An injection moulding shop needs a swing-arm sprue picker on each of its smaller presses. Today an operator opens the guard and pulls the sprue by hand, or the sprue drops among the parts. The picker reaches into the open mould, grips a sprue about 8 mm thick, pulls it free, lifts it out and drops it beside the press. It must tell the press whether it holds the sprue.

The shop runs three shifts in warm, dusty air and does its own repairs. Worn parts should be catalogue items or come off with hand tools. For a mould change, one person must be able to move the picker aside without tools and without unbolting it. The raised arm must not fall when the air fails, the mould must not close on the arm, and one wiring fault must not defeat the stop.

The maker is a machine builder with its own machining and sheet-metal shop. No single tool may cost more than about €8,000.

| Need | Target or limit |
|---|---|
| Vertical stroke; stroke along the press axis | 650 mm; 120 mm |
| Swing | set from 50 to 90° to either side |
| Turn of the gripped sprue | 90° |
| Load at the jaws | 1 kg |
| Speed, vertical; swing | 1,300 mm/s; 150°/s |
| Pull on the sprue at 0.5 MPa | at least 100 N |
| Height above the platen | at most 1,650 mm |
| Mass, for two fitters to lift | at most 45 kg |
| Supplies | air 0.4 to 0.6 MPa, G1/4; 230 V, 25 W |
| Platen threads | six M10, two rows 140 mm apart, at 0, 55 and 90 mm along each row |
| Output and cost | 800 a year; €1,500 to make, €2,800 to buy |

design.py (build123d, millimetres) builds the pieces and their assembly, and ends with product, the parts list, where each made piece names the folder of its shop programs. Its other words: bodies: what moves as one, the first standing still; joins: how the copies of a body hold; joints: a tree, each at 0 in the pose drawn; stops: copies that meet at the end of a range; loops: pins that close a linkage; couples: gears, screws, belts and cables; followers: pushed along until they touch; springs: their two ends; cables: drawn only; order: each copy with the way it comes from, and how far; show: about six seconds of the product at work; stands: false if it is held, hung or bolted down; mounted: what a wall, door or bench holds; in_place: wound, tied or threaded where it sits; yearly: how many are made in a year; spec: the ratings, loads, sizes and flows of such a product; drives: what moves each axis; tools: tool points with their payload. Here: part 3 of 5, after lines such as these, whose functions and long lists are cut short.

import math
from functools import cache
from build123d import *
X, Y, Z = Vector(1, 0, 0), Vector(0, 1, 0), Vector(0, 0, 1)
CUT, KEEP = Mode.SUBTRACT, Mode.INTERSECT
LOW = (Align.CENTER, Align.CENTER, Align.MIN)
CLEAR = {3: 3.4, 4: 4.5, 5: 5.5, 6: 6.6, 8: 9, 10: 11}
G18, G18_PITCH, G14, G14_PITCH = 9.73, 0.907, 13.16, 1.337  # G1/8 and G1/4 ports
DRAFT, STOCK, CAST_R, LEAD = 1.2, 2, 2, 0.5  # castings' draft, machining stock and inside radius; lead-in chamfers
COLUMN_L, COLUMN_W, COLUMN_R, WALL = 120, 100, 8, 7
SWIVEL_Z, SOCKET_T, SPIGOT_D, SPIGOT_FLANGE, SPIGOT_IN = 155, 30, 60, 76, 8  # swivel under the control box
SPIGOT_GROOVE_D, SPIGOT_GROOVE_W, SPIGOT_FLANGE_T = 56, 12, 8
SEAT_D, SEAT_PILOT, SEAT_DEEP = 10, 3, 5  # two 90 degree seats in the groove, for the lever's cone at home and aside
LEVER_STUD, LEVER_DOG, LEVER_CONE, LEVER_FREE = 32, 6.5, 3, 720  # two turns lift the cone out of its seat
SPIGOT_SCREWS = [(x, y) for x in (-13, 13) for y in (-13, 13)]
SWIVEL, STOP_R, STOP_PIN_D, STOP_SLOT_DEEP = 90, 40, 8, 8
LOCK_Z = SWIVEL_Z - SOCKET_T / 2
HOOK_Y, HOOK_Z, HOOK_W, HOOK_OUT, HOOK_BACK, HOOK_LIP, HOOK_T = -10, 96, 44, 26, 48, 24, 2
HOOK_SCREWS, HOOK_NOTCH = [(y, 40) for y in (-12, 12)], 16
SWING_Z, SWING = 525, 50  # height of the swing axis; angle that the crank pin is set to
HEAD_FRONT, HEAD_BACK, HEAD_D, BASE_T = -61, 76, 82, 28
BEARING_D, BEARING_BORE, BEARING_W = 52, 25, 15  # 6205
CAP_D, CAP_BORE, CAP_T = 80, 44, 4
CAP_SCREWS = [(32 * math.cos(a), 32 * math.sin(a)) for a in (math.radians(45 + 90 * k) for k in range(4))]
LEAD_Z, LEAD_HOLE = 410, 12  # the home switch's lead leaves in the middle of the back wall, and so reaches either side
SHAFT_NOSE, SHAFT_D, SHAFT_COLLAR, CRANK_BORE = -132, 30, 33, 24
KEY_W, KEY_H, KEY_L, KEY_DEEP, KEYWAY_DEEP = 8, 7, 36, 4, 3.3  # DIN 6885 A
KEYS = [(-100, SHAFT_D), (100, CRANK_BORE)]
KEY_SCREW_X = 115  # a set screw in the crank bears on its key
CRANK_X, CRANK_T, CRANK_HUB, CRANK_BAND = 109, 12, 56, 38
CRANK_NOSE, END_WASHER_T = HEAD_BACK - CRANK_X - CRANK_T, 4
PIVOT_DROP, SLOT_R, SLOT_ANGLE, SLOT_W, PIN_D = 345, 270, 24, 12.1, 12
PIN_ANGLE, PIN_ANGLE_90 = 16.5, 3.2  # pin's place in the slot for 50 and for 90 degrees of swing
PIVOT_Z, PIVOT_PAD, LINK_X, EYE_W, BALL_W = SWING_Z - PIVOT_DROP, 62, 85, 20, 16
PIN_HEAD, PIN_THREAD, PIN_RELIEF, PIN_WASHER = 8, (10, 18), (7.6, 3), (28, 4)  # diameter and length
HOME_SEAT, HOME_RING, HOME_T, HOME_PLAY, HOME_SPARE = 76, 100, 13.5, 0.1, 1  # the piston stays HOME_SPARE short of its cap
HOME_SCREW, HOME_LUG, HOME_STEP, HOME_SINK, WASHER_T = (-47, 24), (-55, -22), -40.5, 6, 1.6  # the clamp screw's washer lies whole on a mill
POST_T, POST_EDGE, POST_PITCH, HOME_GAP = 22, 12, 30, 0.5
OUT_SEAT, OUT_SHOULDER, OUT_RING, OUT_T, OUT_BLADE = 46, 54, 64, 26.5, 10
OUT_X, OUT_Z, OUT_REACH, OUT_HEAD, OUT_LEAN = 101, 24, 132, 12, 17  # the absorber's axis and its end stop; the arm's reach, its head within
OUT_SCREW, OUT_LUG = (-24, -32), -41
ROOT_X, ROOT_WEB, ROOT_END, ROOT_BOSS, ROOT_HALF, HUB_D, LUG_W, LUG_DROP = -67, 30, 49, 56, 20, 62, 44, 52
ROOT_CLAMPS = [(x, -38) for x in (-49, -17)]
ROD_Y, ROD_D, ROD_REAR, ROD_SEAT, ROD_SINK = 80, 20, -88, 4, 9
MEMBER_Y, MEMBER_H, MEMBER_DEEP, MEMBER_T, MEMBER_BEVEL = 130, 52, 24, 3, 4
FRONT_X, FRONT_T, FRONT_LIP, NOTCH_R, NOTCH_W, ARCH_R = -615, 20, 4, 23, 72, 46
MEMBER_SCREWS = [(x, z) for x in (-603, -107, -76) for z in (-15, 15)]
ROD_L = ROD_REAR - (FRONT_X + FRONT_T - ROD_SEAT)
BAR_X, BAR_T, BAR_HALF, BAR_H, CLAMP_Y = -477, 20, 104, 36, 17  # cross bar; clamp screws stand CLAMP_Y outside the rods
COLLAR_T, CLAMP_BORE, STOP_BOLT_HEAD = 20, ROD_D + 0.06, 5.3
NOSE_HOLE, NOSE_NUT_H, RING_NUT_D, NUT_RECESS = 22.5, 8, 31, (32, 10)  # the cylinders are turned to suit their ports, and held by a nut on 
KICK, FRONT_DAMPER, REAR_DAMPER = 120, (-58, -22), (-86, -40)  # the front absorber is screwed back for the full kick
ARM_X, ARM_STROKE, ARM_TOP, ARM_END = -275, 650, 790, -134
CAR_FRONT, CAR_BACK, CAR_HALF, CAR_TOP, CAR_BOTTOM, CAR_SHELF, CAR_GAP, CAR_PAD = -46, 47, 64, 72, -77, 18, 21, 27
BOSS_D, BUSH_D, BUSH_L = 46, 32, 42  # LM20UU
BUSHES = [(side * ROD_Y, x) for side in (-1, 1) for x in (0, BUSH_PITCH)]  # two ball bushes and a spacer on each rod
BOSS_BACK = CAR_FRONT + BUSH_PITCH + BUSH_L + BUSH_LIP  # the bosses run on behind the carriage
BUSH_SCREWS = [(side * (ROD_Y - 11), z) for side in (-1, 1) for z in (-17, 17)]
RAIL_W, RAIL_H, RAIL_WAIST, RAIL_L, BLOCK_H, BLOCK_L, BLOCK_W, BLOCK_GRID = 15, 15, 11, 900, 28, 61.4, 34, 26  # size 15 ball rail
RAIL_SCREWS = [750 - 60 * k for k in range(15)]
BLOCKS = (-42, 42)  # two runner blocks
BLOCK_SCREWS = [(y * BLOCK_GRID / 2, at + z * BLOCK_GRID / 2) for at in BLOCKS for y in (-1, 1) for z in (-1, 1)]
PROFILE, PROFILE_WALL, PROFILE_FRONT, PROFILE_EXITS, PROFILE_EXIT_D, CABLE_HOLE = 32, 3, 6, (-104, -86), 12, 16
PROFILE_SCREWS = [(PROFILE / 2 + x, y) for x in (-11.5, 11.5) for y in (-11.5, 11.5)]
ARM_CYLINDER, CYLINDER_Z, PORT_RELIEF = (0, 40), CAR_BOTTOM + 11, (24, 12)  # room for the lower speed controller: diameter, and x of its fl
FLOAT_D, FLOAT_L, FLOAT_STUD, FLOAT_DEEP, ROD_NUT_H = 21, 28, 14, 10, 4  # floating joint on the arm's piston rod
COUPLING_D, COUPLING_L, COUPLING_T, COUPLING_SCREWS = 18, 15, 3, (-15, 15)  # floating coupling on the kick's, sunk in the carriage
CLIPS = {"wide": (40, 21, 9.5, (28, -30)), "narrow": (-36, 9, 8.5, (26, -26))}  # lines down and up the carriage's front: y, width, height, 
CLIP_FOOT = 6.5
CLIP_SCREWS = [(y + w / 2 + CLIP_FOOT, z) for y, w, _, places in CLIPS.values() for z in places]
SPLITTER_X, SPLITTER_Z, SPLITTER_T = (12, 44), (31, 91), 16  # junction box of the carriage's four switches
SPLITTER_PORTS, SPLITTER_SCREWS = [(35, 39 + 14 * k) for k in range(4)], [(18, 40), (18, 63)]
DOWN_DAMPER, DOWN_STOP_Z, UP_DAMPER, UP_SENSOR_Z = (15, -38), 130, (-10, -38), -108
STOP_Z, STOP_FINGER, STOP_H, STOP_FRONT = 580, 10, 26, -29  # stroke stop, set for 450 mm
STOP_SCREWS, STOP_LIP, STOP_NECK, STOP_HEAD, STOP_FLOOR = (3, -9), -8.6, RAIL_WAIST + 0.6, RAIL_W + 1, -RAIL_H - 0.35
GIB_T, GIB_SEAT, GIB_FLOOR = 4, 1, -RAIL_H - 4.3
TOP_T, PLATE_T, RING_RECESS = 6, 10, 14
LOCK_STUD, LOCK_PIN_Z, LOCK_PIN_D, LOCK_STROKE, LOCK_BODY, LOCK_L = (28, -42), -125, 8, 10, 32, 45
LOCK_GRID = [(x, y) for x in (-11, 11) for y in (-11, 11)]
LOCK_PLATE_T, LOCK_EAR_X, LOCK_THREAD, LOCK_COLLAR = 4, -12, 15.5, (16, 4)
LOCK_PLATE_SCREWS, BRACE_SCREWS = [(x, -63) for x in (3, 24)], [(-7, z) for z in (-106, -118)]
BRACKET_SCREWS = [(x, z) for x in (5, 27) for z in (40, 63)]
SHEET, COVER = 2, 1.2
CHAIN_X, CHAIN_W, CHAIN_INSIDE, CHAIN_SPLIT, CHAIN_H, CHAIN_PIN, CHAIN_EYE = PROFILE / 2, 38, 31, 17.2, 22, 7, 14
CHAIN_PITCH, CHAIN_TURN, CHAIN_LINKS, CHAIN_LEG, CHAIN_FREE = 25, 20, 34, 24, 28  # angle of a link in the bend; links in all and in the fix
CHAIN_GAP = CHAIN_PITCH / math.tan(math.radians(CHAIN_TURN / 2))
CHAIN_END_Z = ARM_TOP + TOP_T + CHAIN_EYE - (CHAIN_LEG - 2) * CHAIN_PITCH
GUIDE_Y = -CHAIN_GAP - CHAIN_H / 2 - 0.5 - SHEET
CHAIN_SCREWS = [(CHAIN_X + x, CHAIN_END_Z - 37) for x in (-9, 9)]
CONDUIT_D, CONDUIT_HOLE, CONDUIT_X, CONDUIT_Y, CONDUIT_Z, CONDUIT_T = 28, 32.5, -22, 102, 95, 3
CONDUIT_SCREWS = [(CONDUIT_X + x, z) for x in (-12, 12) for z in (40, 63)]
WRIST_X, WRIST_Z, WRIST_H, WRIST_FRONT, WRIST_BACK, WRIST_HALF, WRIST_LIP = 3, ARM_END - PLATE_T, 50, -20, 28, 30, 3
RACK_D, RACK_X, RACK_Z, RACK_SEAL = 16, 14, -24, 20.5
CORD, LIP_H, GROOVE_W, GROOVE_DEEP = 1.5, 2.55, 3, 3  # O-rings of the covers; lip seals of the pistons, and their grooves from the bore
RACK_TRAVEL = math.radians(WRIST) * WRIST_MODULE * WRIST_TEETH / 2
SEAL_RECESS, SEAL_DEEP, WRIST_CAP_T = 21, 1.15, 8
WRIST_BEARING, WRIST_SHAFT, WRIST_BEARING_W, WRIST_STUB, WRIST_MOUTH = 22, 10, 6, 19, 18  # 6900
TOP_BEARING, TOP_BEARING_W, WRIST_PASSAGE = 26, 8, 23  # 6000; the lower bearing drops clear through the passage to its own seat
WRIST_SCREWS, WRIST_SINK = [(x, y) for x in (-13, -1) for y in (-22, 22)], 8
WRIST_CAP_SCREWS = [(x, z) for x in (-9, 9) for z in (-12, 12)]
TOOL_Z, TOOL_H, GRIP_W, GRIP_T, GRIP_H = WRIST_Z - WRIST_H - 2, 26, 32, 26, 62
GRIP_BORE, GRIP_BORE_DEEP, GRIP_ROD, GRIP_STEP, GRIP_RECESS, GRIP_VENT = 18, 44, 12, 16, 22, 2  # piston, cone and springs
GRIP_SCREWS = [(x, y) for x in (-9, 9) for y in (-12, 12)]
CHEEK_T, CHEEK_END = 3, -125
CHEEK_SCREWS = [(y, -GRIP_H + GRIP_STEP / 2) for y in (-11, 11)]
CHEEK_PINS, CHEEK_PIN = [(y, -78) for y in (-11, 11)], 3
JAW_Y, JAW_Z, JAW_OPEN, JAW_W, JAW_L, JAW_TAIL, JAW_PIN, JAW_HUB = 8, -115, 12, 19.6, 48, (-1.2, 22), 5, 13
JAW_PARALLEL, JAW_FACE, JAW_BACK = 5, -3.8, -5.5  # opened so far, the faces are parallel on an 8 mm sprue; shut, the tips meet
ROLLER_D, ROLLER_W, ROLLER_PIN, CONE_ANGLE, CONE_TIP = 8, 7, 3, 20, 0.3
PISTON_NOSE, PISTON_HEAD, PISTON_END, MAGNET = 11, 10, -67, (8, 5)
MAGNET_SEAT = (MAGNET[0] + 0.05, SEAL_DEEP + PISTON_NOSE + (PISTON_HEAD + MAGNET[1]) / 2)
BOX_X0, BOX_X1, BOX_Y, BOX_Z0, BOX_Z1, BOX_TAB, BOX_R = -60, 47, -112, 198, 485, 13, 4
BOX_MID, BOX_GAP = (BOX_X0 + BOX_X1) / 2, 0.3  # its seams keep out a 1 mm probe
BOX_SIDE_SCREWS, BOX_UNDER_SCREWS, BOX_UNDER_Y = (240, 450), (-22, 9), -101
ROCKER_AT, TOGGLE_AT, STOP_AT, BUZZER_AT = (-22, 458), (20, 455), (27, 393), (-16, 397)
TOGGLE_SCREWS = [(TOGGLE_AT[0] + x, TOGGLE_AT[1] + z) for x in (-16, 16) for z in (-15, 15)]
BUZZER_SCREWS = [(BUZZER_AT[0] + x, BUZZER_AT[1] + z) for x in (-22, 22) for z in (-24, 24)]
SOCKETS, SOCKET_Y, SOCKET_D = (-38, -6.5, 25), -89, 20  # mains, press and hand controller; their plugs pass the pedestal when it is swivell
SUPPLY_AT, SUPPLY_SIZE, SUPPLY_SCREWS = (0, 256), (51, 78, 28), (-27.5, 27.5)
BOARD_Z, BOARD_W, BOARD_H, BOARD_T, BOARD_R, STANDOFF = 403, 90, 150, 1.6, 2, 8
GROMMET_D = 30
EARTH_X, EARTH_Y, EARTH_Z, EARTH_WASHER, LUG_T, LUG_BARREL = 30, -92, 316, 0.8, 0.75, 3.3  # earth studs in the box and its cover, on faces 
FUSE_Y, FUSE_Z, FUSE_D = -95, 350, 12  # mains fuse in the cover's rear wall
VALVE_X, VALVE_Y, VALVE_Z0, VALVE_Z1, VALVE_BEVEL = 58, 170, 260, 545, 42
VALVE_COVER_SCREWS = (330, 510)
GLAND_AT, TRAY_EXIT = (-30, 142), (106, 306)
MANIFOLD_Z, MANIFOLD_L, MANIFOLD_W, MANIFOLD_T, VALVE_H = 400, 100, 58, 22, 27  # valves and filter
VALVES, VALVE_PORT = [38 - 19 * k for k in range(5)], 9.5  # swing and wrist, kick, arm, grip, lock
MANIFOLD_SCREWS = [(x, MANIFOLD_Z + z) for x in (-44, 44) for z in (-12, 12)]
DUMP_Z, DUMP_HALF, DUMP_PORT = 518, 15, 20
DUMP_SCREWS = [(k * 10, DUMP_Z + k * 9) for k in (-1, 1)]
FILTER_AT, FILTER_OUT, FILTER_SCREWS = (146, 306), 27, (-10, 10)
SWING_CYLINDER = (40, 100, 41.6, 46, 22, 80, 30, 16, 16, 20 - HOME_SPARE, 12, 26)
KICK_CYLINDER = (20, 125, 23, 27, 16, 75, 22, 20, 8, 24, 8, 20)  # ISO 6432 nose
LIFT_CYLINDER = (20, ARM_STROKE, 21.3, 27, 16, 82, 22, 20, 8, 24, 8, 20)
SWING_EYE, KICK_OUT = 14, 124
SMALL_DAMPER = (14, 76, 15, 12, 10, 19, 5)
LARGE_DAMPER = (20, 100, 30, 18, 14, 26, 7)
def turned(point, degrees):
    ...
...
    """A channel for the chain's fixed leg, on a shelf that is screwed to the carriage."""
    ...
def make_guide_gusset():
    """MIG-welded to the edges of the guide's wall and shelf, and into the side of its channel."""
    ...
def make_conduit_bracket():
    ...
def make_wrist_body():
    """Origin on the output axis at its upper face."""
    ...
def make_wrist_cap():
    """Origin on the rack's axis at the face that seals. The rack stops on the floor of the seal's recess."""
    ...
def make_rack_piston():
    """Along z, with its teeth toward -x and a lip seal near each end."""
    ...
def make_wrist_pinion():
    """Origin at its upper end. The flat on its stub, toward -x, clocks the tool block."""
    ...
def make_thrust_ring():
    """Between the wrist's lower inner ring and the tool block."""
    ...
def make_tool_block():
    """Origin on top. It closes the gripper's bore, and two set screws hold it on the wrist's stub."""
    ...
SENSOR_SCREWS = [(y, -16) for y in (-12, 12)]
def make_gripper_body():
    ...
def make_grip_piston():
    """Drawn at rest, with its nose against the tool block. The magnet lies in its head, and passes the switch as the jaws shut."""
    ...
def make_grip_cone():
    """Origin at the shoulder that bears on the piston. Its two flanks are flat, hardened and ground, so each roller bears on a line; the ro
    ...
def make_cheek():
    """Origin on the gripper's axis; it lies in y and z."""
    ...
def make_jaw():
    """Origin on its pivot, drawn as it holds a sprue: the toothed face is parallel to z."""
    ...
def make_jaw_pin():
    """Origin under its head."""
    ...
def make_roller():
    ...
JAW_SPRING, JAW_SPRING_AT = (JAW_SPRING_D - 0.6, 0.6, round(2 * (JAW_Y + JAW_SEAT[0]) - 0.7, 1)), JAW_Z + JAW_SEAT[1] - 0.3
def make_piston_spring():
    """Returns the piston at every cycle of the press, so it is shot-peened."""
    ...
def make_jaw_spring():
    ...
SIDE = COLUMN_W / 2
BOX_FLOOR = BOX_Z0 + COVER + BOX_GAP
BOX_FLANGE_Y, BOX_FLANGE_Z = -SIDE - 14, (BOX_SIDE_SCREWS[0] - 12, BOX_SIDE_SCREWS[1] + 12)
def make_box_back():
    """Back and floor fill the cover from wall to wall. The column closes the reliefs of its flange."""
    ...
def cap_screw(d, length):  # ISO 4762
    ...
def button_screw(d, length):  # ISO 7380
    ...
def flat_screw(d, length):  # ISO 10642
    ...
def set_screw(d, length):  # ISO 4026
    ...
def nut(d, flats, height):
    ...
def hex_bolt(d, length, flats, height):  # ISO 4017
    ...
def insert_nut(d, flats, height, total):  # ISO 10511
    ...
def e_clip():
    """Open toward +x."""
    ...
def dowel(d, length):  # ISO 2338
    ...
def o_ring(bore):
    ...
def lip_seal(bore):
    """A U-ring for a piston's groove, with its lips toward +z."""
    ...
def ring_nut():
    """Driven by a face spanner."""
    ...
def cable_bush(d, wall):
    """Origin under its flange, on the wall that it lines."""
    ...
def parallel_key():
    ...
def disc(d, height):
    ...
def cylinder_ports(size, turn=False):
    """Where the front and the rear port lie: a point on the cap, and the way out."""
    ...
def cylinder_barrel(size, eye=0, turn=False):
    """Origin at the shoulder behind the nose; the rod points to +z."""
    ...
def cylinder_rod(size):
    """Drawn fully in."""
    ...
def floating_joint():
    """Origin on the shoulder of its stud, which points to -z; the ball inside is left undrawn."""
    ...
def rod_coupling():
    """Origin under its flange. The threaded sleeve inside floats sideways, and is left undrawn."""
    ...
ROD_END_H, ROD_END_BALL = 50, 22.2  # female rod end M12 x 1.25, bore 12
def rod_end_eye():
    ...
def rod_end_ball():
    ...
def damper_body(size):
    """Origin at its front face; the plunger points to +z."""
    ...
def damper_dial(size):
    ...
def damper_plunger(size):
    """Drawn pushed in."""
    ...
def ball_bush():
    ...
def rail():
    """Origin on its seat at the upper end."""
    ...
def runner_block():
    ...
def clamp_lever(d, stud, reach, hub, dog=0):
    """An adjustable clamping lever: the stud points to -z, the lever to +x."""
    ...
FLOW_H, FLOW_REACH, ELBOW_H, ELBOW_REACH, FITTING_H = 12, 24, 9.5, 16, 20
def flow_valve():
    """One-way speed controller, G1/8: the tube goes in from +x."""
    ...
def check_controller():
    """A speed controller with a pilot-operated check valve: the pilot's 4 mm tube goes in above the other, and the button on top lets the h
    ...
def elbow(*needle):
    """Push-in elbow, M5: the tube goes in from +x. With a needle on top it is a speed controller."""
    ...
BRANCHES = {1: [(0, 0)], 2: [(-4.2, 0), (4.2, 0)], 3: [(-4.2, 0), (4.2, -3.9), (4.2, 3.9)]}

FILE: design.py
def fitting(*tubes):
    """Straight push-in fitting, G1/8, with one, two or three branches."""
    with BuildPart() as part:
        lathe(steps(-6, (G18, 6, LEAD), (12, 7)))
        hexagon(0, 13, 6)
        for (x, y), tube in zip(BRANCHES[len(tubes)], tubes):
            boss([(x, y, 6)], Z, tube + 3.5, FITTING_H - 6)
        for (x, y), tube in zip(BRANCHES[len(tubes)], tubes):
            hole([(x, y, FITTING_H)], -Z, tube + 0.2, 12)
            hole([(x * 0.6, y * 0.6, 9)], -Z, 2.5, 6)
        hole([(0, 0, -6)], Z, 6, 10)
    return part.part


def port_piece(d, height):
    """A silencer or a blanking plug, G1/8."""
    with BuildPart() as part:
        lathe(steps(-6, (G18, 6, LEAD), (d, height, 0, 1)))
        hexagon(0, 13, 4)
    return part.part


REED_L, REED_W = 24, 7


def reed_switch():
    """A cylinder switch: it lies on y = 0, senses at z = 0, and its lead leaves toward +z."""
    with BuildPart() as part:
        block(-REED_W / 2, REED_W / 2, 0, REED_W, -REED_L / 2, REED_L / 2)
    return part.part


def switch_band(tube):
    with BuildPart() as part:
        with BuildSketch():
            for t, mode in ((0.5, Mode.ADD), (0, CUT)):
                Circle(tube / 2 + t, mode=mode)
                Rectangle(REED_W + 2 * t, tube / 2 + REED_W + t, align=(Align.CENTER, Align.MIN), mode=mode)
        extrude(amount=5)
    return part.part


TIE_OUT = 15


def cable_tie(tube):
    """Holds a 6 mm tube beside the barrel, toward +x."""
    with BuildPart() as part:
        with BuildSketch():
            Circle(tube / 2 + 1)
            with Locations((TIE_OUT, 0)):
                Circle(4.4)
            Circle(tube / 2, mode=CUT)
            with Locations((TIE_OUT, 0)):
                Circle(3.4, mode=CUT)
        extrude(amount=5)
        block(TIE_OUT + 3.8, TIE_OUT + 8, -2.5, 2.5, -0.5, 5.5)
    return part.part


def bundle_tie(d):
    """Round loose tubes that run along z; its head is toward +x."""
    with BuildPart() as part:
        with Locations((0, 0, -2)):
            add(ring(d + 2, d, 4, 0))
        block(d / 2 + 0.5, d / 2 + 5, -2.5, 2.5, -2.5, 2.5)
    return part.part


def line_clip(width, height):
    """Holds tubes that run along y down on z = 0; its foot is toward +x."""
    x, screw_x = width / 2 + 0.5, width / 2 + CLIP_FOOT
    with BuildPart() as part:
        folded(XZ, [(-x, 1), (-x, height + 0.5), (x, height + 0.5), (x, 0.5), (screw_x + 5, 0.5)], 1, -5, 5, 0.5)
        hole([(screw_x, 0, 0)], Z, CLEAR[4], 1)
    return part.part


def splitter():
    """Origin on the carriage's far pad; its sockets face +y."""
    with BuildPart() as part:
        block(*SPLITTER_X, 0, SPLITTER_T, *SPLITTER_Z)
        fillet(part.edges().filter_by(Axis.Y), 3)
        hole([(x, SPLITTER_T, z) for x, z in SPLITTER_PORTS], -Y, 8, 7)
        hole([(x, 0, z) for x, z in SPLITTER_SCREWS], Y, CLEAR[4], SPLITTER_T)
    return part.part


SENSOR_PLUG_H, SENSOR_PLUG_REACH = 12, 18


def sensor_plug():
    """Angled, M8: its lead leaves toward +x."""
    with BuildPart() as part:
        lathe(steps(-5, (8, 5, 0.4), (10, SENSOR_PLUG_H + 5, 0, 1.5)))
        boss([(0, 0, SENSOR_PLUG_H)], X, 8, SENSOR_PLUG_REACH)
    return part.part


def proximity_switch():
    with BuildPart() as part:
        lathe(steps(0, (10.5, 4, LEAD), (12, 40, 0, 0.6)))
    return part.part


def grip_sensor():
    """A reed switch with a lamp in a flat case; its back lies on x = 0. Its slots set it to drop out just before the jaws are shut."""
    with BuildPart() as part:
        block(0, 7, -15.5, 15.5, -7, 7)
        block(0, 7, -5, 5, -26, 7)
        with BuildSketch(Plane.YZ):
            with Locations(*[(y, 0) for y, _ in SENSOR_SCREWS]):
                SlotCenterToCenter(6, CLEAR[3], rotation=90)
        extrude(amount=7, mode=CUT)
    return part.part


PLUG_SIZE, PLUG_Z = (14, 22, 25), -13


def grip_plug():
    with BuildPart() as part:
        Box(*PLUG_SIZE, align=LOW)
        chamfer(part.edges().filter_by(Axis.Z), 1.5)
        hole([(0, 0, 0)], Z, CLEAR[3], PLUG_SIZE[2])
    return part.part


def lock_body():
    """Anti-drop lock: origin on its mounting face, the pin points to -z."""
    with BuildPart() as part:
        block(-LOCK_BODY / 2, LOCK_BODY / 2, -LOCK_BODY / 2, LOCK_BODY / 2, 0, LOCK_L)
        chamfer(part.edges().filter_by(Axis.Z), 2)
        hole([(0, 0, 0)], Z, LOCK_PIN_D + 0.1, LOCK_L)
        hole([(0, 0, 14)], Z, 16, 8.2 + LOCK_STROKE)
        counterbored([(x, y, LOCK_L) for x, y in LOCK_GRID], -Z, 4, LOCK_L, 4.5)
        hole([(-LOCK_BODY / 2, 0, 8)], X, 5, 5)
    return part.part


def lock_pin():
    """Drawn out, with its piston and its pull knob."""
    out = CAR_HALF + LOCK_PLATE_T + LOCK_STUD[1] - 6
    with BuildPart() as part:
        lathe(steps(-out, (LOCK_PIN_D, out + 14.1, 1.5), (15.8, 8), (LOCK_PIN_D, LOCK_L - 21), (10, 9), (22, 7, 2, 2)))
    return part.part


def chain_bend(k, down=0):
    """The angle at the chain's k-th pin, with the arm so many double pitches down."""
    return CHAIN_TURN if 0 <= k + down - CHAIN_LEG < 180 / CHAIN_TURN else 0


def chain_places():
    """Each link's place, from the fixed end over the bend to the arm's top; z runs along the chain."""
    places = [Pos(CHAIN_X, -CHAIN_GAP, CHAIN_END_Z)]
    for k in range(1, CHAIN_LINKS + 1):
        places.append(places[-1] * Pos(0, 0, CHAIN_PITCH) * Rot(-chain_bend(k), 0, 0))
    return places


def chain_cheeks(z0, z1, inner):
    """Side plates from z0 to z1, with an eye at z0: the inner ones carry a pin, the outer ones its hole."""
    x0, x1 = (CHAIN_INSIDE / 2, CHAIN_SPLIT) if inner else (CHAIN_SPLIT, CHAIN_W / 2)
    for side in (-1, 1):
        boss([(side * x0, 0, z0)], side * X, CHAIN_H, x1 - x0)
        block(side * x0, side * x1, -CHAIN_H / 2, CHAIN_H / 2, z0, z1)
        if inner:
            boss([(side * x1, 0, z0)], side * X, CHAIN_PIN, CHAIN_W / 2 - x1 - 0.3)
        else:
            hole([(side * x0, 0, z0)], side * X, CHAIN_PIN + 0.1, x1 - x0)


def chain_link():
    """Bridge type; origin on its rear pin."""
    h, half, gap = CHAIN_H / 2, CHAIN_INSIDE / 2, CHAIN_H / 2 * math.tan(math.radians(CHAIN_FREE / 2)) + 0.3
    with BuildPart() as part:
        chain_cheeks(0, CHAIN_PITCH - gap, False)
        hole([(-CHAIN_W, 0, CHAIN_PITCH)], X, CHAIN_H + 0.6, 2 * CHAIN_W)
        chain_cheeks(CHAIN_PITCH, gap, True)
        hole([(-CHAIN_SPLIT, 0, 0)], X, CHAIN_H + 0.6, 2 * CHAIN_SPLIT)
        for y in (-1, 1):
            block(-half, half, y * h, y * (h - 2), 7, CHAIN_PITCH - 1)
    return part.part


def chain_fixed_end():
    h, low = CHAIN_H / 2, CHAIN_SCREWS[0][1] - CHAIN_END_Z - 9
    with BuildPart() as part:
        chain_cheeks(0, low, True)
        block(-CHAIN_SPLIT, CHAIN_SPLIT, -h - 0.5, 1.5 - h, low, -h - 1)
        hole([(x - CHAIN_X, -h - 0.5, z - CHAIN_END_Z) for x, z in CHAIN_SCREWS], Y, CLEAR[4], 2)
    return part.part


def chain_moving_end():
    with BuildPart() as part:
        chain_cheeks(0, CHAIN_EYE, False)
        block(-CHAIN_W / 2, CHAIN_W / 2, -PROFILE / 2, PROFILE / 2, CHAIN_EYE - 2, CHAIN_EYE)
        hole([(0, 0, CHAIN_EYE)], -Z, CABLE_HOLE, 2)
        hole([(x - CHAIN_X, y, CHAIN_EYE) for x, y in PROFILE_SCREWS], -Z, CLEAR[4], 2)
    return part.part


GLAND_H, GLAND_THREAD = 32, 32


def conduit_gland():
    with BuildPart() as part:
        lathe(steps(-11, (GLAND_THREAD, 11, LEAD), (36, 8), (38, GLAND_H - 8, 1, 1.5), bore=CONDUIT_D + 0.2))
        hexagon(0, 40, 7)
        hole([(0, 0, 0)], Z, CONDUIT_D + 0.2, 8)
    return part.part


def grommet(t, d=GROMMET_D, bore=GROMMET_D - 5, lip=3):
    with BuildPart() as part:
        lathe(steps(-2, (d + 6, 2, 0.8), (d, t), (d + 2 * lip, 2, 0, 0.8), bore=bore))
    return part.part


VALVE_SCREWS = [(k * 20, k * 5) for k in (-1, 1)]

def valve_body():
    """Five-port valve for a manifold: the spool lies along x, the outlets face +z."""
    with BuildPart() as part:
        block(-30, 30, -9, 9, 0, VALVE_H)
        hole([(k * VALVE_PORT, 0, VALVE_H) for k in (-1, 1)], -Z, G18, 8)
        hole([(x, y, 0) for x, y in VALVE_SCREWS], Z, 3.3, VALVE_H)
    return part.part


def valve_coil():
    """Pilot, coil and plug, at the +x end."""
    with BuildPart() as part:
        block(30, 42, -8.7, 8.7, 0.5, VALVE_H - 0.5)
        block(42, 68, -8.8, 8.8, 0.5, VALVE_H - 1)
        block(43, 68, -8, 8, VALVE_H - 1, VALVE_H + 22)
        boss([(68, 0, 13)], X, 12, 4)
        boss([(68, 0, VALVE_H + 12)], X, 12, 8)
    return part.part


BLEEDS = [x - 4.5 for x in VALVES[:2]]
MANIFOLD_PORTS = [(DUMP_HALF + FLOW_H, 1), (-20, -1), (20, -1), *[(-x, 1) for x in BLEEDS]]  # x and side: the supply above, two exhausts below, and two more ports of the supply's gallery


def manifold():
    """Origin on its back; the valves stand on +z."""
    with BuildPart() as part:
        block(-MANIFOLD_L / 2, MANIFOLD_L / 2, -MANIFOLD_W / 2, MANIFOLD_W / 2, 0, MANIFOLD_T)
        for x, side in MANIFOLD_PORTS:
            hole([(x, side * MANIFOLD_W / 2, MANIFOLD_T / 2)], -side * Y, G18, 8)
        hole([(-x, z - MANIFOLD_Z, 0) for x, z in MANIFOLD_SCREWS], Z, 3, 8)
        hole([(-x - v, u, MANIFOLD_T) for x in VALVES for u, v in VALVE_SCREWS], -Z, 3, 9)
    return part.part


DUMP_PLUG = 82


def dump_valve():
    """Origin on its back: inlet at -x, outlet at +x, exhaust at -y; coil and plug stand on top."""
    with BuildPart() as part:
        block(-DUMP_HALF, DUMP_HALF, -DUMP_HALF, DUMP_HALF, 0, 36)
        lathe(steps(36, (28, 36, 0, 1)))
        block(-11, 11, -11, 11, 72, DUMP_PLUG + 10)
        boss([(0, -11, DUMP_PLUG)], -Y, 12, 8)
        for side in (-1, 1):
            hole([(side * DUMP_HALF, 0, DUMP_PORT)], -side * X, G14, 10)
        hole([(0, -DUMP_HALF, DUMP_PORT)], Y, G18, 7)
        hole([(-x, z - DUMP_Z, 0) for x, z in DUMP_SCREWS], Z, 3, 8)
    return part.part


def filter_regulator():
    """Origin in the middle of its body, whose back lies toward -x; air passes along y."""
    with BuildPart() as part:
        block(-FILTER_OUT, 20, -20, 20, -17, 17)
        lathe(steps(-92, (8, 10), (34, 50, 8), (38, 15), (20, 34), (30, 12), (32, 30, 0, 3)))
        boss([(20, 0, 0)], X, 12, 6)
        boss([(26, 0, 0)], X, 40, 14)  # gauge
        for side in (-1, 1):
            hole([(0, side * 20, 0)], -side * Y, G14, 10)  # outlet and inlet, G1/4
        hole([(-FILTER_OUT, y, 0) for y in FILTER_SCREWS], X, 4, 8)
    return part.part


def power_supply():
    """Origin on its back; the terminals are at +y."""
    w, h, t = SUPPLY_SIZE
    with BuildPart() as part:
        block(-w / 2, w / 2, -h / 2, h / 2, 0, t)
        block(2 - w / 2, w / 2 - 2, h / 2 - 13, h / 2, 16, t, CUT)
        hole([(0, y, 0) for y in SUPPLY_SCREWS], Z, 3, 5)
        hole([(x, y, t) for x in range(-18, 19, 9) for y in range(-30, 20, 9)], -Z, 5, 0.6)
    return part.part


def rocker_switch():
    """Panel switches and sockets: the panel's face lies on z = 0, the body below."""
    with BuildPart() as part:
        block(-12.5, 12.5, -15.5, 15.5, 0, 2)
        block(-10.95, 10.95, -14.2, 14.2, -19, 0)
        for y in (-1, 1):
            block(-4, 4, y * 14, y * 14.8, -COVER - 4, -COVER)  # catches
        for x in (-6, 6):
            for y in (-6, 6):
                block(x - 2.4, x + 2.4, y - 0.4, y + 0.4, -27, -19)
    return part.part


def rocker():
    with BuildPart() as part:
        extrude(outline(Plane.YZ, [(-12, 2), (12, 2), (12, 7), (0, 4.5), (-12, 3.5)]), 9.5, both=True)
    return part.part


def toggle_switch():
    """On a carrier plate behind the panel."""
    with BuildPart() as part:
        lathe(steps(-COVER - 14, (12, 14), (6, COVER + 2), (2.6, 7, 0, 0.8)))
        block(-20, 20, -19, 19, -COVER - 3, -COVER)
        hole([(x - TOGGLE_AT[0], z - TOGGLE_AT[1], -COVER) for x, z in TOGGLE_SCREWS], -Z, 3, 3)
    return part.part


def stop_body():
    with BuildPart() as part:
        lathe(steps(-26, (14.5, 12), (16, 14), (24, 6, 0, 1)))
    return part.part


def stop_mushroom():
    with BuildPart() as part:
        lathe(steps(6, (12, 3), (21, 7, 0, 2.5)))
    return part.part


def fuse_holder():
    """For a 5 x 20 fuse under a screw cap; one tag at its end and one on its side, toward +x."""
    with BuildPart() as part:
        lathe(steps(-27, (4, 4), (9, 13, 1), (FUSE_D, 10), (15, 3), (11, 7, 0, 1)))
        block(0, 5.7, -1.4, 1.4, -22, -17)
        block(-0.5, 0.5, -4, 4, 9, 10, CUT)
    return part.part


def buzzer():
    """Its flange lies on z = 0 and its body toward +z."""
    with BuildPart() as part:
        with BuildSketch():
            RectangleRounded(52, 56, 4)
        extrude(amount=4)
        boss([(0, 0, 4)], Z, 44, 10)
        hole([(0, 0, 0)], Z, 40, 2)
        hole([(x - BUZZER_AT[0], z - BUZZER_AT[1], 0) for x, z in BUZZER_SCREWS], Z, 3, 4)
    return part.part


def panel_socket(pins):
    with BuildPart() as part:
        lathe(steps(-14, (SOCKET_D, 14, LEAD), (25, 2), (SOCKET_D, 8, 0, LEAD)))
        hole([(0, 0, 10)], -Z, 16.5, 9)
        block(-1, 1, 7.4, 8.6, 1, 10)  # key
        outer = min(pins, 10)
        boss([(*turned((r, 0), 360 * k / count), 1) for r, count in ((5.5, outer), (2.2, pins - outer)) for k in range(count)], Z, 1.2, 7)
    return part.part


# ---------------------------------------------------------------- places
BEAM = Pos(0, 0, SWING_Z) * Rot(-SWING, 0, 0)
ARM = BEAM * Pos(ARM_X, 0, 0)
WRIST_AT = ARM * Pos(WRIST_X, 0, WRIST_Z)
TOOL = ARM * Pos(WRIST_X, 0, TOOL_Z)
GRIP = TOOL * Pos(0, 0, -TOOL_H)
JAWS = [GRIP * Rot(0, 0, turn) * Pos(0, JAW_Y, JAW_Z) * Rot(JAW_OPEN - JAW_PARALLEL, 0, 0) for turn in (0, 180)]
LINK = Pos(LINK_X, 0, PIVOT_Z) * Rot(LINK_LEAN, 0, 0)
SWING_BARREL = LINK * Pos(0, 0, SWING_EYE + SWING_CYLINDER[1] + SWING_CYLINDER[5])
ROD_END = LINK * Pos(0, 0, SLOT_R + SWING_OUT)
CRANK_PIN = BEAM * Pos(0, *slot_point(PIN_ANGLE))
HOME = Pos(0, 0, SWING_Z) * Rot(-SLOT_ANGLE, 0, 0)
HOME_STOP = HOME * Pos(HEAD_BACK - HOME_PLAY, 0, 0)
HOME_DAMPER_AT = HOME * at((HOME_X, HOME_Y, HOME_Z + SMALL_DAMPER[4]), -Z)
HOME_SWITCH = HOME * Pos(HOME_X, HOME_Y - POST_PITCH, HOME_Z + HOME_GAP)
OUT_STOP = HOME * Pos(CRANK_X - STOCK, 0, 0) * Rot(OUT_LEAN, 0, 0)
OUT_DAMPER_AT = HOME * Pos(OUT_X, OUT_Y, OUT_Z - SMALL_DAMPER[4])
KICK_BARREL = BEAM * Pos(BAR_X, 0, 0) * Rot(-60, 0, 0) * at((0, 0, 0), X, -Z)
LIFT_BARREL = ARM * at((*ARM_CYLINDER, CYLINDER_Z), -Z, Y)
FLOAT = ARM * Pos(*ARM_CYLINDER, ARM_END + ROD_NUT_H)
COUPLING = ARM * at((CAR_FRONT, 0, 0), -X)
SENSOR_PLUGS = [ARM * at((x, CAR_HALF + SPLITTER_T, z), Y, X if k == 3 else -X) for k, (x, z) in enumerate(SPLITTER_PORTS)]
KICK_STOP_X, KICK_END = ARM_X + BOSS_BACK + 2, ARM_X + CAR_BACK + 2  # the kick stop's face, and the head of its bolt
FRONT_DAMPER_AT = BEAM * at((ARM_X + CAR_FRONT - KICK - SMALL_DAMPER[4], *FRONT_DAMPER), X)
REAR_DAMPER_AT = BEAM * at((KICK_END - SMALL_DAMPER[4], *REAR_DAMPER), X)
UP_DAMPER_AT = ARM * at((*UP_DAMPER, ARM_END + SMALL_DAMPER[4]), -Z)
DOWN_DAMPER_AT = ARM * Pos(*DOWN_DAMPER, DOWN_STOP_Z - LARGE_DAMPER[4])
LOCK_AT = ARM * at((LOCK_STUD[0], -CAR_HALF - LOCK_PLATE_T, LOCK_PIN_Z), -Y)
CHAIN = [ARM * place for place in chain_places()]
MANIFOLD = at((0, SIDE + SHEET, MANIFOLD_Z), Y, -X)
VALVE_AT = [at((x, SIDE + SHEET + MANIFOLD_T, MANIFOLD_Z), Y, Z) for x in VALVES]
OUTLETS = [[v * Pos(k * VALVE_PORT, 0, VALVE_H) * Rot(0, 0, 90) for k in (1, -1)] for v in VALVE_AT]
MANIFOLD_MOUTHS = [MANIFOLD * at((x, side * MANIFOLD_W / 2, MANIFOLD_T / 2), side * Y) for x, side in MANIFOLD_PORTS]
DUMP = at((0, SIDE + SHEET, DUMP_Z), Y, -X)
DUMP_ELBOWS = [DUMP * at((side * DUMP_HALF, 0, DUMP_PORT), side * X, socket) for side, socket in ((-1, Z), (1, -Y))]
FILTER = Pos(VALVE_X + FILTER_OUT, *FILTER_AT)
FILTER_ELBOW = FILTER * at((0, -20, 0), -Y, -X)
BOARD = at((BOX_MID, -SIDE - STANDOFF, BOARD_Z), -Y)
EARTH_STUDS = [at((EARTH_X, -SIDE, EARTH_Z), -Y, -Z), at((BOX_X1, EARTH_Y, EARTH_Z), -X, -Z)]
EARTH_SEATS = [stud * Pos(0, 0, t) for stud, t in zip(EARTH_STUDS, (SHEET, COVER))]
LUGS = [EARTH_SEATS[k] * Pos(0, 0, EARTH_WASHER + n * LUG_T) * Rot(0, 0, turn) for k, n, turn in ((0, 0, 28), (0, 1, -28), (1, 0, 0))]
GLANDS = [Pos(*GLAND_AT, VALVE_Z1), ARM * Pos(CONDUIT_X, CONDUIT_Y, CONDUIT_Z)]
SWING_FLOW = [SWING_BARREL * at(p, way, -Z if k == 0 else Z) for k, (p, way) in enumerate(cylinder_ports(SWING_CYLINDER))]
KICK_FLOW = [KICK_BARREL * at(p, way, -X if k == 0 else Z) for k, (p, way) in enumerate(cylinder_ports(KICK_CYLINDER))]
LIFT_FLOW = [LIFT_BARREL * at(p, way, -Z if k == 0 else Z) for k, (p, way) in enumerate(cylinder_ports(LIFT_CYLINDER, True))]
WRIST_CAPS = [WRIST_AT * at((RACK_X, side * WRIST_HALF, RACK_Z), side * Y) for side in (-1, 1)]
WRIST_ELBOWS = [cap * Pos(0, 0, WRIST_CAP_T) for cap in WRIST_CAPS]
GRIP_ELBOW = GRIP * at((0, -GRIP_W / 2, -6), -Y)
LOCK_ELBOW = LOCK_AT * at((-LOCK_BODY / 2, 0, 8), -X, Y)
# the cylinder switches lie over the piston's middle at the end of its travel
SWING_REED = SWING_BARREL * Pos(0, 0, -SWING_CYLINDER[5] / 2) * Rot(0, 0, -90) * Rot(0, 180, 0)
KICK_REEDS = [KICK_BARREL * Pos(0, 0, KICK_OUT - KICK_CYLINDER[1] - KICK_CYLINDER[5] / 2 - back) * Rot(0, 0, -50) for back in (0, KICK)]  # the rod is out with the kick back, and in with it forward
TIES = [ARM * Pos(*ARM_CYLINDER, z) * Rot(0, 0, 165) for z in (275, 435, 560)]
LOOP_ENDS = [ARM * at((-56, 46, -58), (-0.55, 0.15, -1), Y), BEAM * at((-473, 60, -44), (-0.6, 0.1, 1), Y)]
GUIDE_WAY = [ARM * at((-22, -92, 58), (1, -0.8, 0.45), Z), ARM * at((CHAIN_X - 4, GUIDE_Y + 24, 112), (0.3, -0.35, 1))]
FRONT_TIE = ARM * at((CAR_FRONT - 6.5, CLIPS["narrow"][0], 0), Z, -Y)
HAND_TIE = ARM * at((89, -24, -162), (0.1, -0.15, -1), -Y)
GRIP_SENSOR = GRIP * Pos(GRIP_T / 2, 0, SENSOR_SCREWS[0][1])
GRIP_PLUG = TOOL * at((3, -GRIP_W / 2, PLUG_Z), -Y)
FUSE = at((BOX_X1, FUSE_Y, FUSE_Z), X, Z)
CLINCH_NUTS = [*[at((BOX_X1 - COVER - SHEET, BOX_FLANGE_Y, z), -X) for z in BOX_SIDE_SCREWS], *[Pos(x, BOX_UNDER_Y, BOX_FLOOR + SHEET) for x in BOX_UNDER_SCREWS],
               *[at((COVER + SHEET - VALVE_X, SIDE + 14, z), X) for z in VALVE_COVER_SCREWS], *[at((VALVE_X - 14, VALVE_Y - COVER - SHEET, z), -Y) for z in VALVE_COVER_SCREWS]]


def panel(place):
    return at((place[0], BOX_Y, place[1]), -Y)


def on(frame, points, way, piece):
    """Copies of a screw, nut or washer whose z points along way."""
    return [frame * at(p, way) * piece for p in points]


if __name__ == "__main__":
    WORLD = Location()
    shaft, key = BEAM * at((0, 0, 0), X), parallel_key()
    bearing_x = (HEAD_FRONT, HEAD_BACK - BEARING_W)
    caps = [at((HEAD_FRONT, 0, SWING_Z), -X), at((HEAD_BACK, 0, SWING_Z), X)]
    low_bearing, top_bearing = WRIST_AT * Pos(0, 0, WRIST_LIP - WRIST_H), WRIST_AT * Pos(0, 0, -TOP_BEARING_W - 0.1)
    rack = WRIST_AT * at((RACK_X, -RACK_TRAVEL / 2, RACK_Z), Y)
    member, rod, cheek, jaw, roller, wrist_cap = make_side_member(), make_guide_rod(), make_cheek(), make_jaw(), make_roller(), make_wrist_cap()
    small_dampers, small_nut = (FRONT_DAMPER_AT, REAR_DAMPER_AT, UP_DAMPER_AT, HOME_DAMPER_AT, OUT_DAMPER_AT), nut(*SMALL_DAMPER[:1], *SMALL_DAMPER[5:])
    small_lever, flow, bend, valve, coil_piece, link, reed = clamp_lever(6, 30, 45, 14), flow_valve(), elbow(), valve_body(), valve_coil(), chain_link(), reed_switch()
    assembly = Compound(children=[
        WORLD * make_pedestal(),  # Pedestal-1
        hook_place() * make_hook(),  # Hook-1
        *on(hook_place(), [(-HOOK_T, y, z) for y, z in HOOK_SCREWS], -X, button_screw(4, 8)),  # Hook screw
        at((0, SPIGOT_GROOVE_D / 2 - LEVER_CONE + LEVER_STUD, LOCK_Z), Y, X) * clamp_lever(16, LEVER_STUD, 108, 26, SEAT_D),  # Swivel lever-1
        WORLD * make_upright(),  # Upright-1
        Pos(*turned((STOP_R, 0), 135), SWIVEL_Z - 7) * dowel(STOP_PIN_D, 20),  # Stop pin-1
        Pos(0, 0, SWIVEL_Z + SPIGOT_IN) * make_spigot(),  # Spigot-1
        *on(WORLD, [(x, y, SWIVEL_Z - SOCKET_T + 1) for x, y in SPIGOT_SCREWS], -Z, cap_screw(8, 55)),  # Spigot screw
        *on(WORLD, [(x, 0, SWING_Z) for x in bearing_x], X, ring(BEARING_D, 33.7, BEARING_W)),  # Swing bearing outer ring
        *on(BEAM, [(x, 0, 0) for x in bearing_x], X, ring(33.6, BEARING_BORE, BEARING_W, 0)),  # Swing bearing inner ring
        *[cap * piece for piece in [make_bearing_cap()] for cap in caps],  # Bearing cap
        *[cap * Pos(x, y, CAP_T - 0.12) * flat_screw(4, 12) for cap in caps for x, y in CAP_SCREWS],  # Cap screw
        shaft * make_swing_shaft(),  # Swing shaft-1
        shaft * Pos(0, 0, HEAD_FRONT + BEARING_W) * make_bearing_spacer(),  # Bearing spacer-1
        *on(BEAM, [(x, 0, d / 2 - KEY_DEEP) for x, d in KEYS], Z, key),  # Key
        BEAM * Pos(CRANK_X + CRANK_T, 0, 0) * make_crank(),  # Crank-1
        BEAM * Pos(KEY_SCREW_X, 0, CRANK_BORE / 2 - KEY_DEEP + KEY_H + 12) * set_screw(6, 12),  # Key screw-1
        OUT_STOP * make_stop_arm(),  # Stop arm-1
        OUT_STOP * at((-OUT_T / 2, *OUT_SCREW), -Y) * ring(16, 8.4, WASHER_T, 0),  # Arm washer-1
        OUT_STOP * at((-OUT_T / 2, *OUT_SCREW), -Y) * Pos(0, 0, WASHER_T) * cap_screw(8, 45),  # Arm screw-1
        HOME_STOP * make_stop_collar(),  # Stop collar-1
        HOME_STOP * Pos(-HOME_T / 2, *HOME_SCREW) * ring(12, 6.4, WASHER_T, 0),  # Collar washer-1
        HOME_STOP * Pos(-HOME_T / 2, *HOME_SCREW) * Pos(0, 0, WASHER_T) * cap_screw(6, 40),  # Collar screw-1
        HOME_STOP * make_stop_post(),  # Stop post-1
        *on(HOME_STOP, [(HOME_SINK - HOME_T, y, 0) for y in POST_SCREWS], -X, cap_screw(6, 20)),  # Post screw
        HOME_SWITCH * proximity_switch(),  # Home switch-1
        HOME * Pos(HOME_X, HOME_Y - POST_PITCH, POST_T / 2) * nut(12, 17, 4),  # Home switch nut-1
        at((COLUMN_L / 2, 0, LEAD_Z), -X) * grommet(WALL + 0.2, LEAD_HOLE, 3.2, 1),  # Lead grommet-1
        shaft * Pos(0, 0, CRANK_X + CRANK_T) * make_end_washer(),  # End washer-1
        shaft * Pos(0, 0, CRANK_X + CRANK_T + END_WASHER_T) * cap_screw(8, 20),  # Shaft screw-1
        CRANK_PIN * at((LINK_X - BALL_W / 2, 0, 0), X) * make_crank_pin(),  # Crank pin-1
        CRANK_PIN * at((LINK_X + BALL_W / 2, 0, 0), X) * make_pin_spacer(),  # Pin spacer-1
        CRANK_PIN * at((CRANK_X + CRANK_T, 0, 0), X) * ring(PIN_WASHER[0], 10.5, PIN_WASHER[1], 0),  # Pin washer-1
        CRANK_PIN * at((CRANK_X + CRANK_T + PIN_WASHER[1], 0, 0), X) * insert_nut(10, 16, 8.4, 11.4),  # Pin nut-1
        at((PIVOT_PAD, 0, PIVOT_Z), X) * make_pivot_stud(),  # Pivot stud-1
        at((LINK_X + EYE_W / 2 + 0.2, 0, PIVOT_Z), X) * ring(16, 8.4, 1.6, 0),  # Pivot washer-1
        at((LINK_X + EYE_W / 2 + 1.8, 0, PIVOT_Z), X) * insert_nut(8, 13, 6.8, 9.2),  # Pivot nut-1
        SWING_BARREL * cylinder_barrel(SWING_CYLINDER, SWING_EYE),  # Swing cylinder-1
        SWING_BARREL * Pos(0, 0, HOME_SPARE + SWING_OUT) * cylinder_rod(SWING_CYLINDER),  # Swing piston rod-1
        ROD_END * Pos(0, 0, -ROD_END_H - 6) * nut(12, 18, 6),  # Rod end nut-1
        ROD_END * rod_end_eye(),  # Rod end-1
        ROD_END * rod_end_ball(),  # Rod end ball-1
        *[place * Pos(0, size[2] / 2, 0) * reed for places, size in (([SWING_REED], SWING_CYLINDER), (KICK_REEDS, KICK_CYLINDER)) for place in places],  # Cylinder switch
        SWING_REED * Pos(0, 0, 5) * switch_band(SWING_CYLINDER[2]),  # Swing switch band-1
        *[place * flow for place in SWING_FLOW + KICK_FLOW + LIFT_FLOW[1:]],  # Speed controller
        LIFT_FLOW[0] * check_controller(),  # Check controller-1

        BEAM * Pos(ROOT_X, 0, 0) * make_root_bracket(),  # Root bracket-1
        *on(BEAM, [(ROOT_X + x, -14, z) for x, z in ROOT_CLAMPS], -Y, cap_screw(8, 30)),  # Root screw
        *on(BEAM, [(ROD_REAR - ROD_L, side * ROD_Y, 0) for side in (-1, 1)], X, rod),  # Guide rod
        *on(BEAM, [(ROOT_X - ROD_SINK, side * ROD_Y, 0) for side in (-1, 1)], X, cap_screw(8, 25)),  # Rear rod screw
        BEAM * Pos(FRONT_X, 0, 0) * make_front_plate(),  # Front plate-1
        *on(BEAM, [(FRONT_X + ROD_SINK, side * ROD_Y, 0) for side in (-1, 1)], -X, cap_screw(8, 20)),  # Front rod screw
        *[BEAM * Rot(turn, 0, 0) * Pos(ROOT_X, -MEMBER_Y, 0) * member for turn in (0, 180)],  # Side member
        *[BEAM * at((x, side * MEMBER_Y, z), side * Y) * button_screw(5, 12) for side in (-1, 1) for x, z in MEMBER_SCREWS],  # Member screw
        BEAM * Pos(BAR_X, 0, 0) * make_cross_bar(),  # Cross bar-1
        BEAM * Pos(KICK_STOP_X, -ROD_Y, 0) * make_kick_stop(),  # Kick stop-1
        BEAM * at((KICK_END + STOP_BOLT_HEAD, *REAR_DAMPER), -X) * hex_bolt(8, 40, 13, STOP_BOLT_HEAD),  # Stop bolt-1
        BEAM * at((KICK_STOP_X, *REAR_DAMPER), -X) * nut(8, 13, 4),  # Stop bolt nut-1
        *[BEAM * Pos(x, -ROD_Y - CLAMP_Y, BAR_H / 2) * Rot(0, 0, turn) * small_lever for x, turn in ((BAR_X + BAR_T / 2, 180), (KICK_STOP_X + COLLAR_T / 2, 0))],  # Clamp lever
        BEAM * Pos(BAR_X + BAR_T / 2, ROD_Y + CLAMP_Y, BAR_H / 2) * cap_screw(6, 30),  # Bar screw-1
        KICK_BARREL * cylinder_barrel(KICK_CYLINDER),  # Kick cylinder-1
        KICK_BARREL * Pos(0, 0, KICK_OUT) * cylinder_rod(KICK_CYLINDER),  # Kick piston rod-1
        *[place * Pos(0, 0, z) * piece for piece in [switch_band(KICK_CYLINDER[2])] for place, z in zip(KICK_REEDS, (-11, 6))],  # Kick switch band
        BEAM * at((BAR_X + BAR_T - NUT_RECESS[1], 0, 0), X) * ring_nut(),  # Ring nut-1
        COUPLING * rod_coupling(),  # Rod coupling-1
        *on(COUPLING, [(x, 0, COUPLING_T) for x in COUPLING_SCREWS], Z, button_screw(4, 10)),  # Coupling screw
        *[place * nut(8, 13, ROD_NUT_H) for place in (COUPLING * Pos(0, 0, COUPLING_T), FLOAT * Pos(0, 0, -ROD_NUT_H), FLOAT * Pos(0, 0, FLOAT_L))],  # Rod nut
        *[place * piece for piece in [damper_body(SMALL_DAMPER)] for place in small_dampers],  # Absorber
        *[place * piece for piece in [damper_dial(SMALL_DAMPER)] for place in small_dampers],  # Absorber dial
        *[place * Pos(0, 0, out) * piece for piece in [damper_plunger(SMALL_DAMPER)] for place, out in zip(small_dampers, (SMALL_DAMPER[2], 0, 0, SMALL_DAMPER[2], 0))],  # Absorber plunger
        *[place * small_nut for place in (BEAM * at((BAR_X, *FRONT_DAMPER), -X), ARM * at((LOCK_EAR_X, *REAR_DAMPER), -X), ARM * at((LOCK_EAR_X + LOCK_PLATE_T, *REAR_DAMPER), X), ARM * at((*UP_DAMPER, CAR_BOTTOM), -Z), HOME * Pos(HOME_X, HOME_Y, POST_T / 2), HOME * at((OUT_X, OUT_Y, -POST_T / 2), -Z))],  # Absorber nut

        ARM * make_carriage(),  # Carriage-1
        *on(ARM, [(CAR_FRONT + x, y, 0) for y, x in BUSHES], X, ball_bush()),  # Ball bush
        *on(ARM, [(CAR_FRONT + BUSH_L, side * ROD_Y, 0) for side in (-1, 1)], X, make_bush_spacer()),  # Bush spacer
        *on(ARM, [(CAR_FRONT, y, z) for y, z in BUSH_SCREWS], -X, ring(12, 4.3, 1, 0)),  # Bush washer
        *on(ARM, [(CAR_FRONT - 1, y, z) for y, z in BUSH_SCREWS], -X, button_screw(4, 8)),  # Bush screw
        *on(ARM, [(0, 0, z) for z in BLOCKS], Z, runner_block()),  # Runner block
        *on(ARM, [(CAR_FRONT + 6, y, z) for y, z in BLOCK_SCREWS], -X, cap_screw(4, 16)),  # Block screw
        LIFT_BARREL * cylinder_barrel(LIFT_CYLINDER, turn=True),  # Arm cylinder-1
        LIFT_BARREL * cylinder_rod(LIFT_CYLINDER),  # Arm piston rod-1
        ARM * at((*ARM_CYLINDER, CAR_BOTTOM), -Z) * nut(LIFT_CYLINDER[6], 27, NOSE_NUT_H),  # Nose nut-1
        FLOAT * floating_joint(),  # Floating joint-1
        *on(ARM, [(CAR_FRONT, CLIPS["wide"][0], z) for z in CLIPS["wide"][3]], -X, line_clip(*CLIPS["wide"][1:3])),  # Wide line clip
        *on(ARM, [(CAR_FRONT, CLIPS["narrow"][0], z) for z in CLIPS["narrow"][3]], -X, line_clip(*CLIPS["narrow"][1:3])),  # Line clip
        *on(ARM, [(CAR_FRONT - 1, y, z) for y, z in CLIP_SCREWS], -X, button_screw(4, 8)),  # Clip screw
        *[place * piece for piece in [bundle_tie(13)] for place in LOOP_ENDS],  # Loop tie
        *[place * piece for piece in [bundle_tie(10)] for place in (*GUIDE_WAY, FRONT_TIE)],  # Bundle tie
        HAND_TIE * bundle_tie(7),  # Hand tie-1
        ARM * Pos(0, CAR_HALF, 0) * splitter(),  # Junction box-1
        *on(ARM, [(x, CAR_HALF + SPLITTER_T, z) for x, z in SPLITTER_SCREWS], Y, cap_screw(4, 25)),  # Junction screw

        *[place * piece for piece in [sensor_plug()] for place in SENSOR_PLUGS],  # Sensor plug
        *[place * piece for piece in [cable_tie(LIFT_CYLINDER[2])] for place in TIES],  # Cable tie
        DOWN_DAMPER_AT * damper_body(LARGE_DAMPER),  # Arm absorber-1
        DOWN_DAMPER_AT * Pos(0, 0, LARGE_DAMPER[2]) * damper_plunger(LARGE_DAMPER),  # Arm absorber plunger-1
        ARM * Pos(*DOWN_DAMPER, CAR_TOP) * nut(*LARGE_DAMPER[:1], *LARGE_DAMPER[5:]),  # Arm absorber nut-1
        ARM * Pos(*LOCK_STUD, UP_SENSOR_Z) * proximity_switch(),  # Arm switch-1
        ARM * at((*LOCK_STUD, CAR_BOTTOM), -Z) * nut(12, 17, 4),  # Arm switch nut-1
        ARM * Pos(0, -CAR_HALF, 0) * make_lock_bracket(),  # Lock bracket-1
        ARM * Pos(0, -CAR_HALF - LOCK_PLATE_T, 0) * make_lock_brace(),  # Lock brace-1
        *on(ARM, [(x, -CAR_HALF - LOCK_PLATE_T - SHEET, z) for x, z in BRACE_SCREWS], -Y, button_screw(4, 6)),  # Brace screw
        *on(ARM, [(x, -CAR_HALF - LOCK_PLATE_T - SHEET, z) for x, z in LOCK_PLATE_SCREWS], -Y, cap_screw(5, 14)),  # Lock bracket screw
        LOCK_AT * lock_body(),  # Lock cylinder-1
        LOCK_AT * lock_pin(),  # Lock pin-1
        *on(LOCK_AT, [(x, y, LOCK_L - 4.5) for x, y in LOCK_GRID], Z, cap_screw(4, 45)),  # Lock screw
        ARM * make_chain_guide(),  # Chain guide-1
        ARM * make_guide_gusset(),  # Guide gusset-1
        ARM * make_conduit_bracket(),  # Conduit bracket-1
        *[ARM * at((x, side * (CAR_HALF + t), z), side * Y) * button_screw(5, 10) for side, t, places in ((-1, SHEET, BRACKET_SCREWS), (1, CONDUIT_T, CONDUIT_SCREWS)) for x, z in places],  # Bracket screw
        *[place * piece for piece in [conduit_gland()] for place in GLANDS],  # Conduit gland
        *[place * at((0, 0, -t), -Z) * nut(GLAND_THREAD, 38, 7) for place, t in zip(GLANDS, (SHEET, CONDUIT_T))],  # Gland nut
        CHAIN[0] * chain_fixed_end(),  # Chain fixed end-1
        *[place * link for place in CHAIN[:-1]],  # Chain link
        CHAIN[-1] * chain_moving_end(),  # Chain moving end-1
        *on(ARM, [(x, GUIDE_Y, z) for x, z in CHAIN_SCREWS], -Y, button_screw(4, 10)),  # Chain screw
        *on(ARM, [(x, GUIDE_Y + SHEET + 2, z) for x, z in CHAIN_SCREWS], Y, insert_nut(4, 7, 3.2, 5)),  # Chain nut

        ARM * Pos(0, 0, ARM_END) * make_arm_profile(),  # Arm profile-1
        ARM * Pos(0, 0, ARM_TOP) * rail(),  # Rail-1
        *on(ARM, [(5.3 - RAIL_H, 0, z) for z in RAIL_SCREWS], -X, cap_screw(4, 16)),  # Rail screw
        ARM * Pos(0, 0, STOP_Z) * make_stroke_stop(),  # Stroke stop-1
        ARM * Pos(0, 0, STOP_Z) * make_stop_gib(),  # Stop gib-1
        *on(ARM, [(GIB_SEAT - GIB_T - RAIL_H - 12, 0, STOP_Z + z) for z in STOP_SCREWS], -X, cap_screw(5, 12)),  # Stop screw
        ARM * Pos(0, 0, ARM_TOP) * make_top_plate(),  # Top plate-1
        ARM * Pos(CHAIN_X, 0, ARM_TOP) * cable_bush(CABLE_HOLE, TOP_T),  # Cable bush-1
        *on(ARM, [(PROFILE, 0, z) for z in PROFILE_EXITS], -X, cable_bush(PROFILE_EXIT_D, PROFILE_WALL)),  # Exit bush
        *on(ARM, [(x, y, ARM_TOP + TOP_T + 2) for x, y in PROFILE_SCREWS], Z, button_screw(4, 16)),  # Top screw
        ARM * Pos(0, 0, ARM_END) * make_end_plate(),  # End plate-1
        *on(ARM, [(x, y, ARM_END - PLATE_T + 4.5) for x, y in PROFILE_SCREWS], -Z, cap_screw(4, 16)),  # End plate screw
        ARM * Pos(*LOCK_STUD, ARM_END) * make_lock_stud(),  # Lock stud-1
        ARM * at((*LOCK_STUD, WRIST_Z), -Z) * nut(8, 13, 4),  # Stud nut-1

        WRIST_AT * make_wrist_body(),  # Wrist body-1
        *on(WRIST_AT, [(x, y, WRIST_SINK - WRIST_H) for x, y in WRIST_SCREWS], -Z, cap_screw(4, 50)),  # Wrist screw
        rack * make_rack_piston(),  # Rack piston-1
        *[rack * at((0, 0, k * RACK_SEAL), k * Z) * piece for piece in [lip_seal(RACK_D)] for k in (-1, 1)],  # Rack seal
        *[cap * wrist_cap for cap in WRIST_CAPS],  # Wrist cap
        *[cap * Pos(0, 0, SEAL_DEEP / 2) * piece for piece in [o_ring(SEAL_RECESS - 2 * CORD)] for cap in WRIST_CAPS],  # Cap seal
        *[cap * Pos(x, y, WRIST_CAP_T - 3.2) * cap_screw(3, 10) for cap in WRIST_CAPS for x, y in WRIST_CAP_SCREWS],  # Wrist cap screw
        *[place * piece for piece in [elbow((7, 2), (3, 4), (6, 4, LEAD, LEAD))] for place in WRIST_ELBOWS],  # Wrist speed controller
        *[place * bend for place in (GRIP_ELBOW, LOCK_ELBOW)],  # Elbow
        WRIST_AT * make_wrist_pinion(),  # Wrist pinion-1
        low_bearing * ring(WRIST_BEARING, 13.9, WRIST_BEARING_W),  # Wrist bearing outer ring-1
        low_bearing * ring(13.8, WRIST_SHAFT, WRIST_BEARING_W, 0),  # Wrist bearing inner ring-1
        top_bearing * ring(TOP_BEARING, 14.9, TOP_BEARING_W),  # Top bearing outer ring-1
        top_bearing * ring(14.8, WRIST_SHAFT, TOP_BEARING_W, 0),  # Top bearing inner ring-1
        WRIST_AT * at((0, 0, WRIST_LIP - WRIST_H), -Z) * make_thrust_ring(),  # Thrust ring-1
        TOOL * make_tool_block(),  # Tool block-1
        *[TOOL * place * set_screw(6, 8) for place in (at((-WRIST_SHAFT / 2 - 7, 0, -9), -X), at((0, WRIST_SHAFT / 2 + 7.99, -9), Y))],  # Tool screw
        *on(TOOL, [(x, y, -12) for x, y in GRIP_SCREWS], Z, cap_screw(3, 20)),  # Gripper screw
        GRIP * Pos(0, 0, SEAL_DEEP / 2) * o_ring(GRIP_RECESS - 2 * CORD),  # Gripper seal-1
        GRIP * make_gripper_body(),  # Gripper body-1
        GRIP * make_grip_piston(),  # Grip piston-1
        GRIP * Pos(0, 0, PISTON_END) * make_grip_cone(),  # Grip cone-1
        GRIP * Pos(0, 0, -PISTON_NOSE - PISTON_HEAD / 2) * lip_seal(GRIP_BORE),  # Piston seal-1
        GRIP * Pos(0, 0, SEAL_DEEP - MAGNET_SEAT[1]) * disc(*MAGNET),  # Magnet-1
        GRIP * Pos(0, 0, -GRIP_BORE_DEEP) * make_piston_spring(),  # Piston spring-1
        *[GRIP * Rot(0, 0, turn) * Pos(GRIP_T / 2 - CHEEK_T, 0, 0) * cheek for turn in (0, 180)],  # Cheek
        *[GRIP * at((side * GRIP_T / 2, y, z), side * X) * button_screw(4, 10) for side in (-1, 1) for y, z in CHEEK_SCREWS],  # Cheek screw
        *on(GRIP, [(-GRIP_T / 2, y, z) for y, z in CHEEK_PINS], X, dowel(CHEEK_PIN, GRIP_T)),  # Cheek pin
        *[place * jaw for place in JAWS],  # Jaw
        *on(GRIP, [(-GRIP_T / 2, side * JAW_Y, JAW_Z) for side in (1, -1)], X, make_jaw_pin()),  # Jaw pin
        *[GRIP * at((GRIP_T / 2 + 0.25, side * JAW_Y, JAW_Z), X, Z) * piece for piece in [e_clip()] for side in (1, -1)],  # Jaw clip
        *[place * at((-ROLLER_W / 2, *JAW_TAIL), X) * roller for place in JAWS],  # Roller
        *[place * at((-9, *JAW_TAIL), X) * piece for piece in [dowel(ROLLER_PIN, 18)] for place in JAWS],  # Roller pin
        GRIP * at((0, -JAW_SPRING[2] / 2, JAW_SPRING_AT), Y) * make_jaw_spring(),  # Jaw spring-1
        GRIP_SENSOR * grip_sensor(),  # Grip switch-1
        *on(GRIP_SENSOR, [(7, y, 0) for y, _ in SENSOR_SCREWS], X, cap_screw(3, 12)),  # Grip switch screw
        GRIP_PLUG * grip_plug(),  # Grip plug-1
        GRIP_PLUG * Pos(0, 0, PLUG_SIZE[2]) * cap_screw(3, 30),  # Plug screw-1

        WORLD * make_box_back(),  # Box back-1
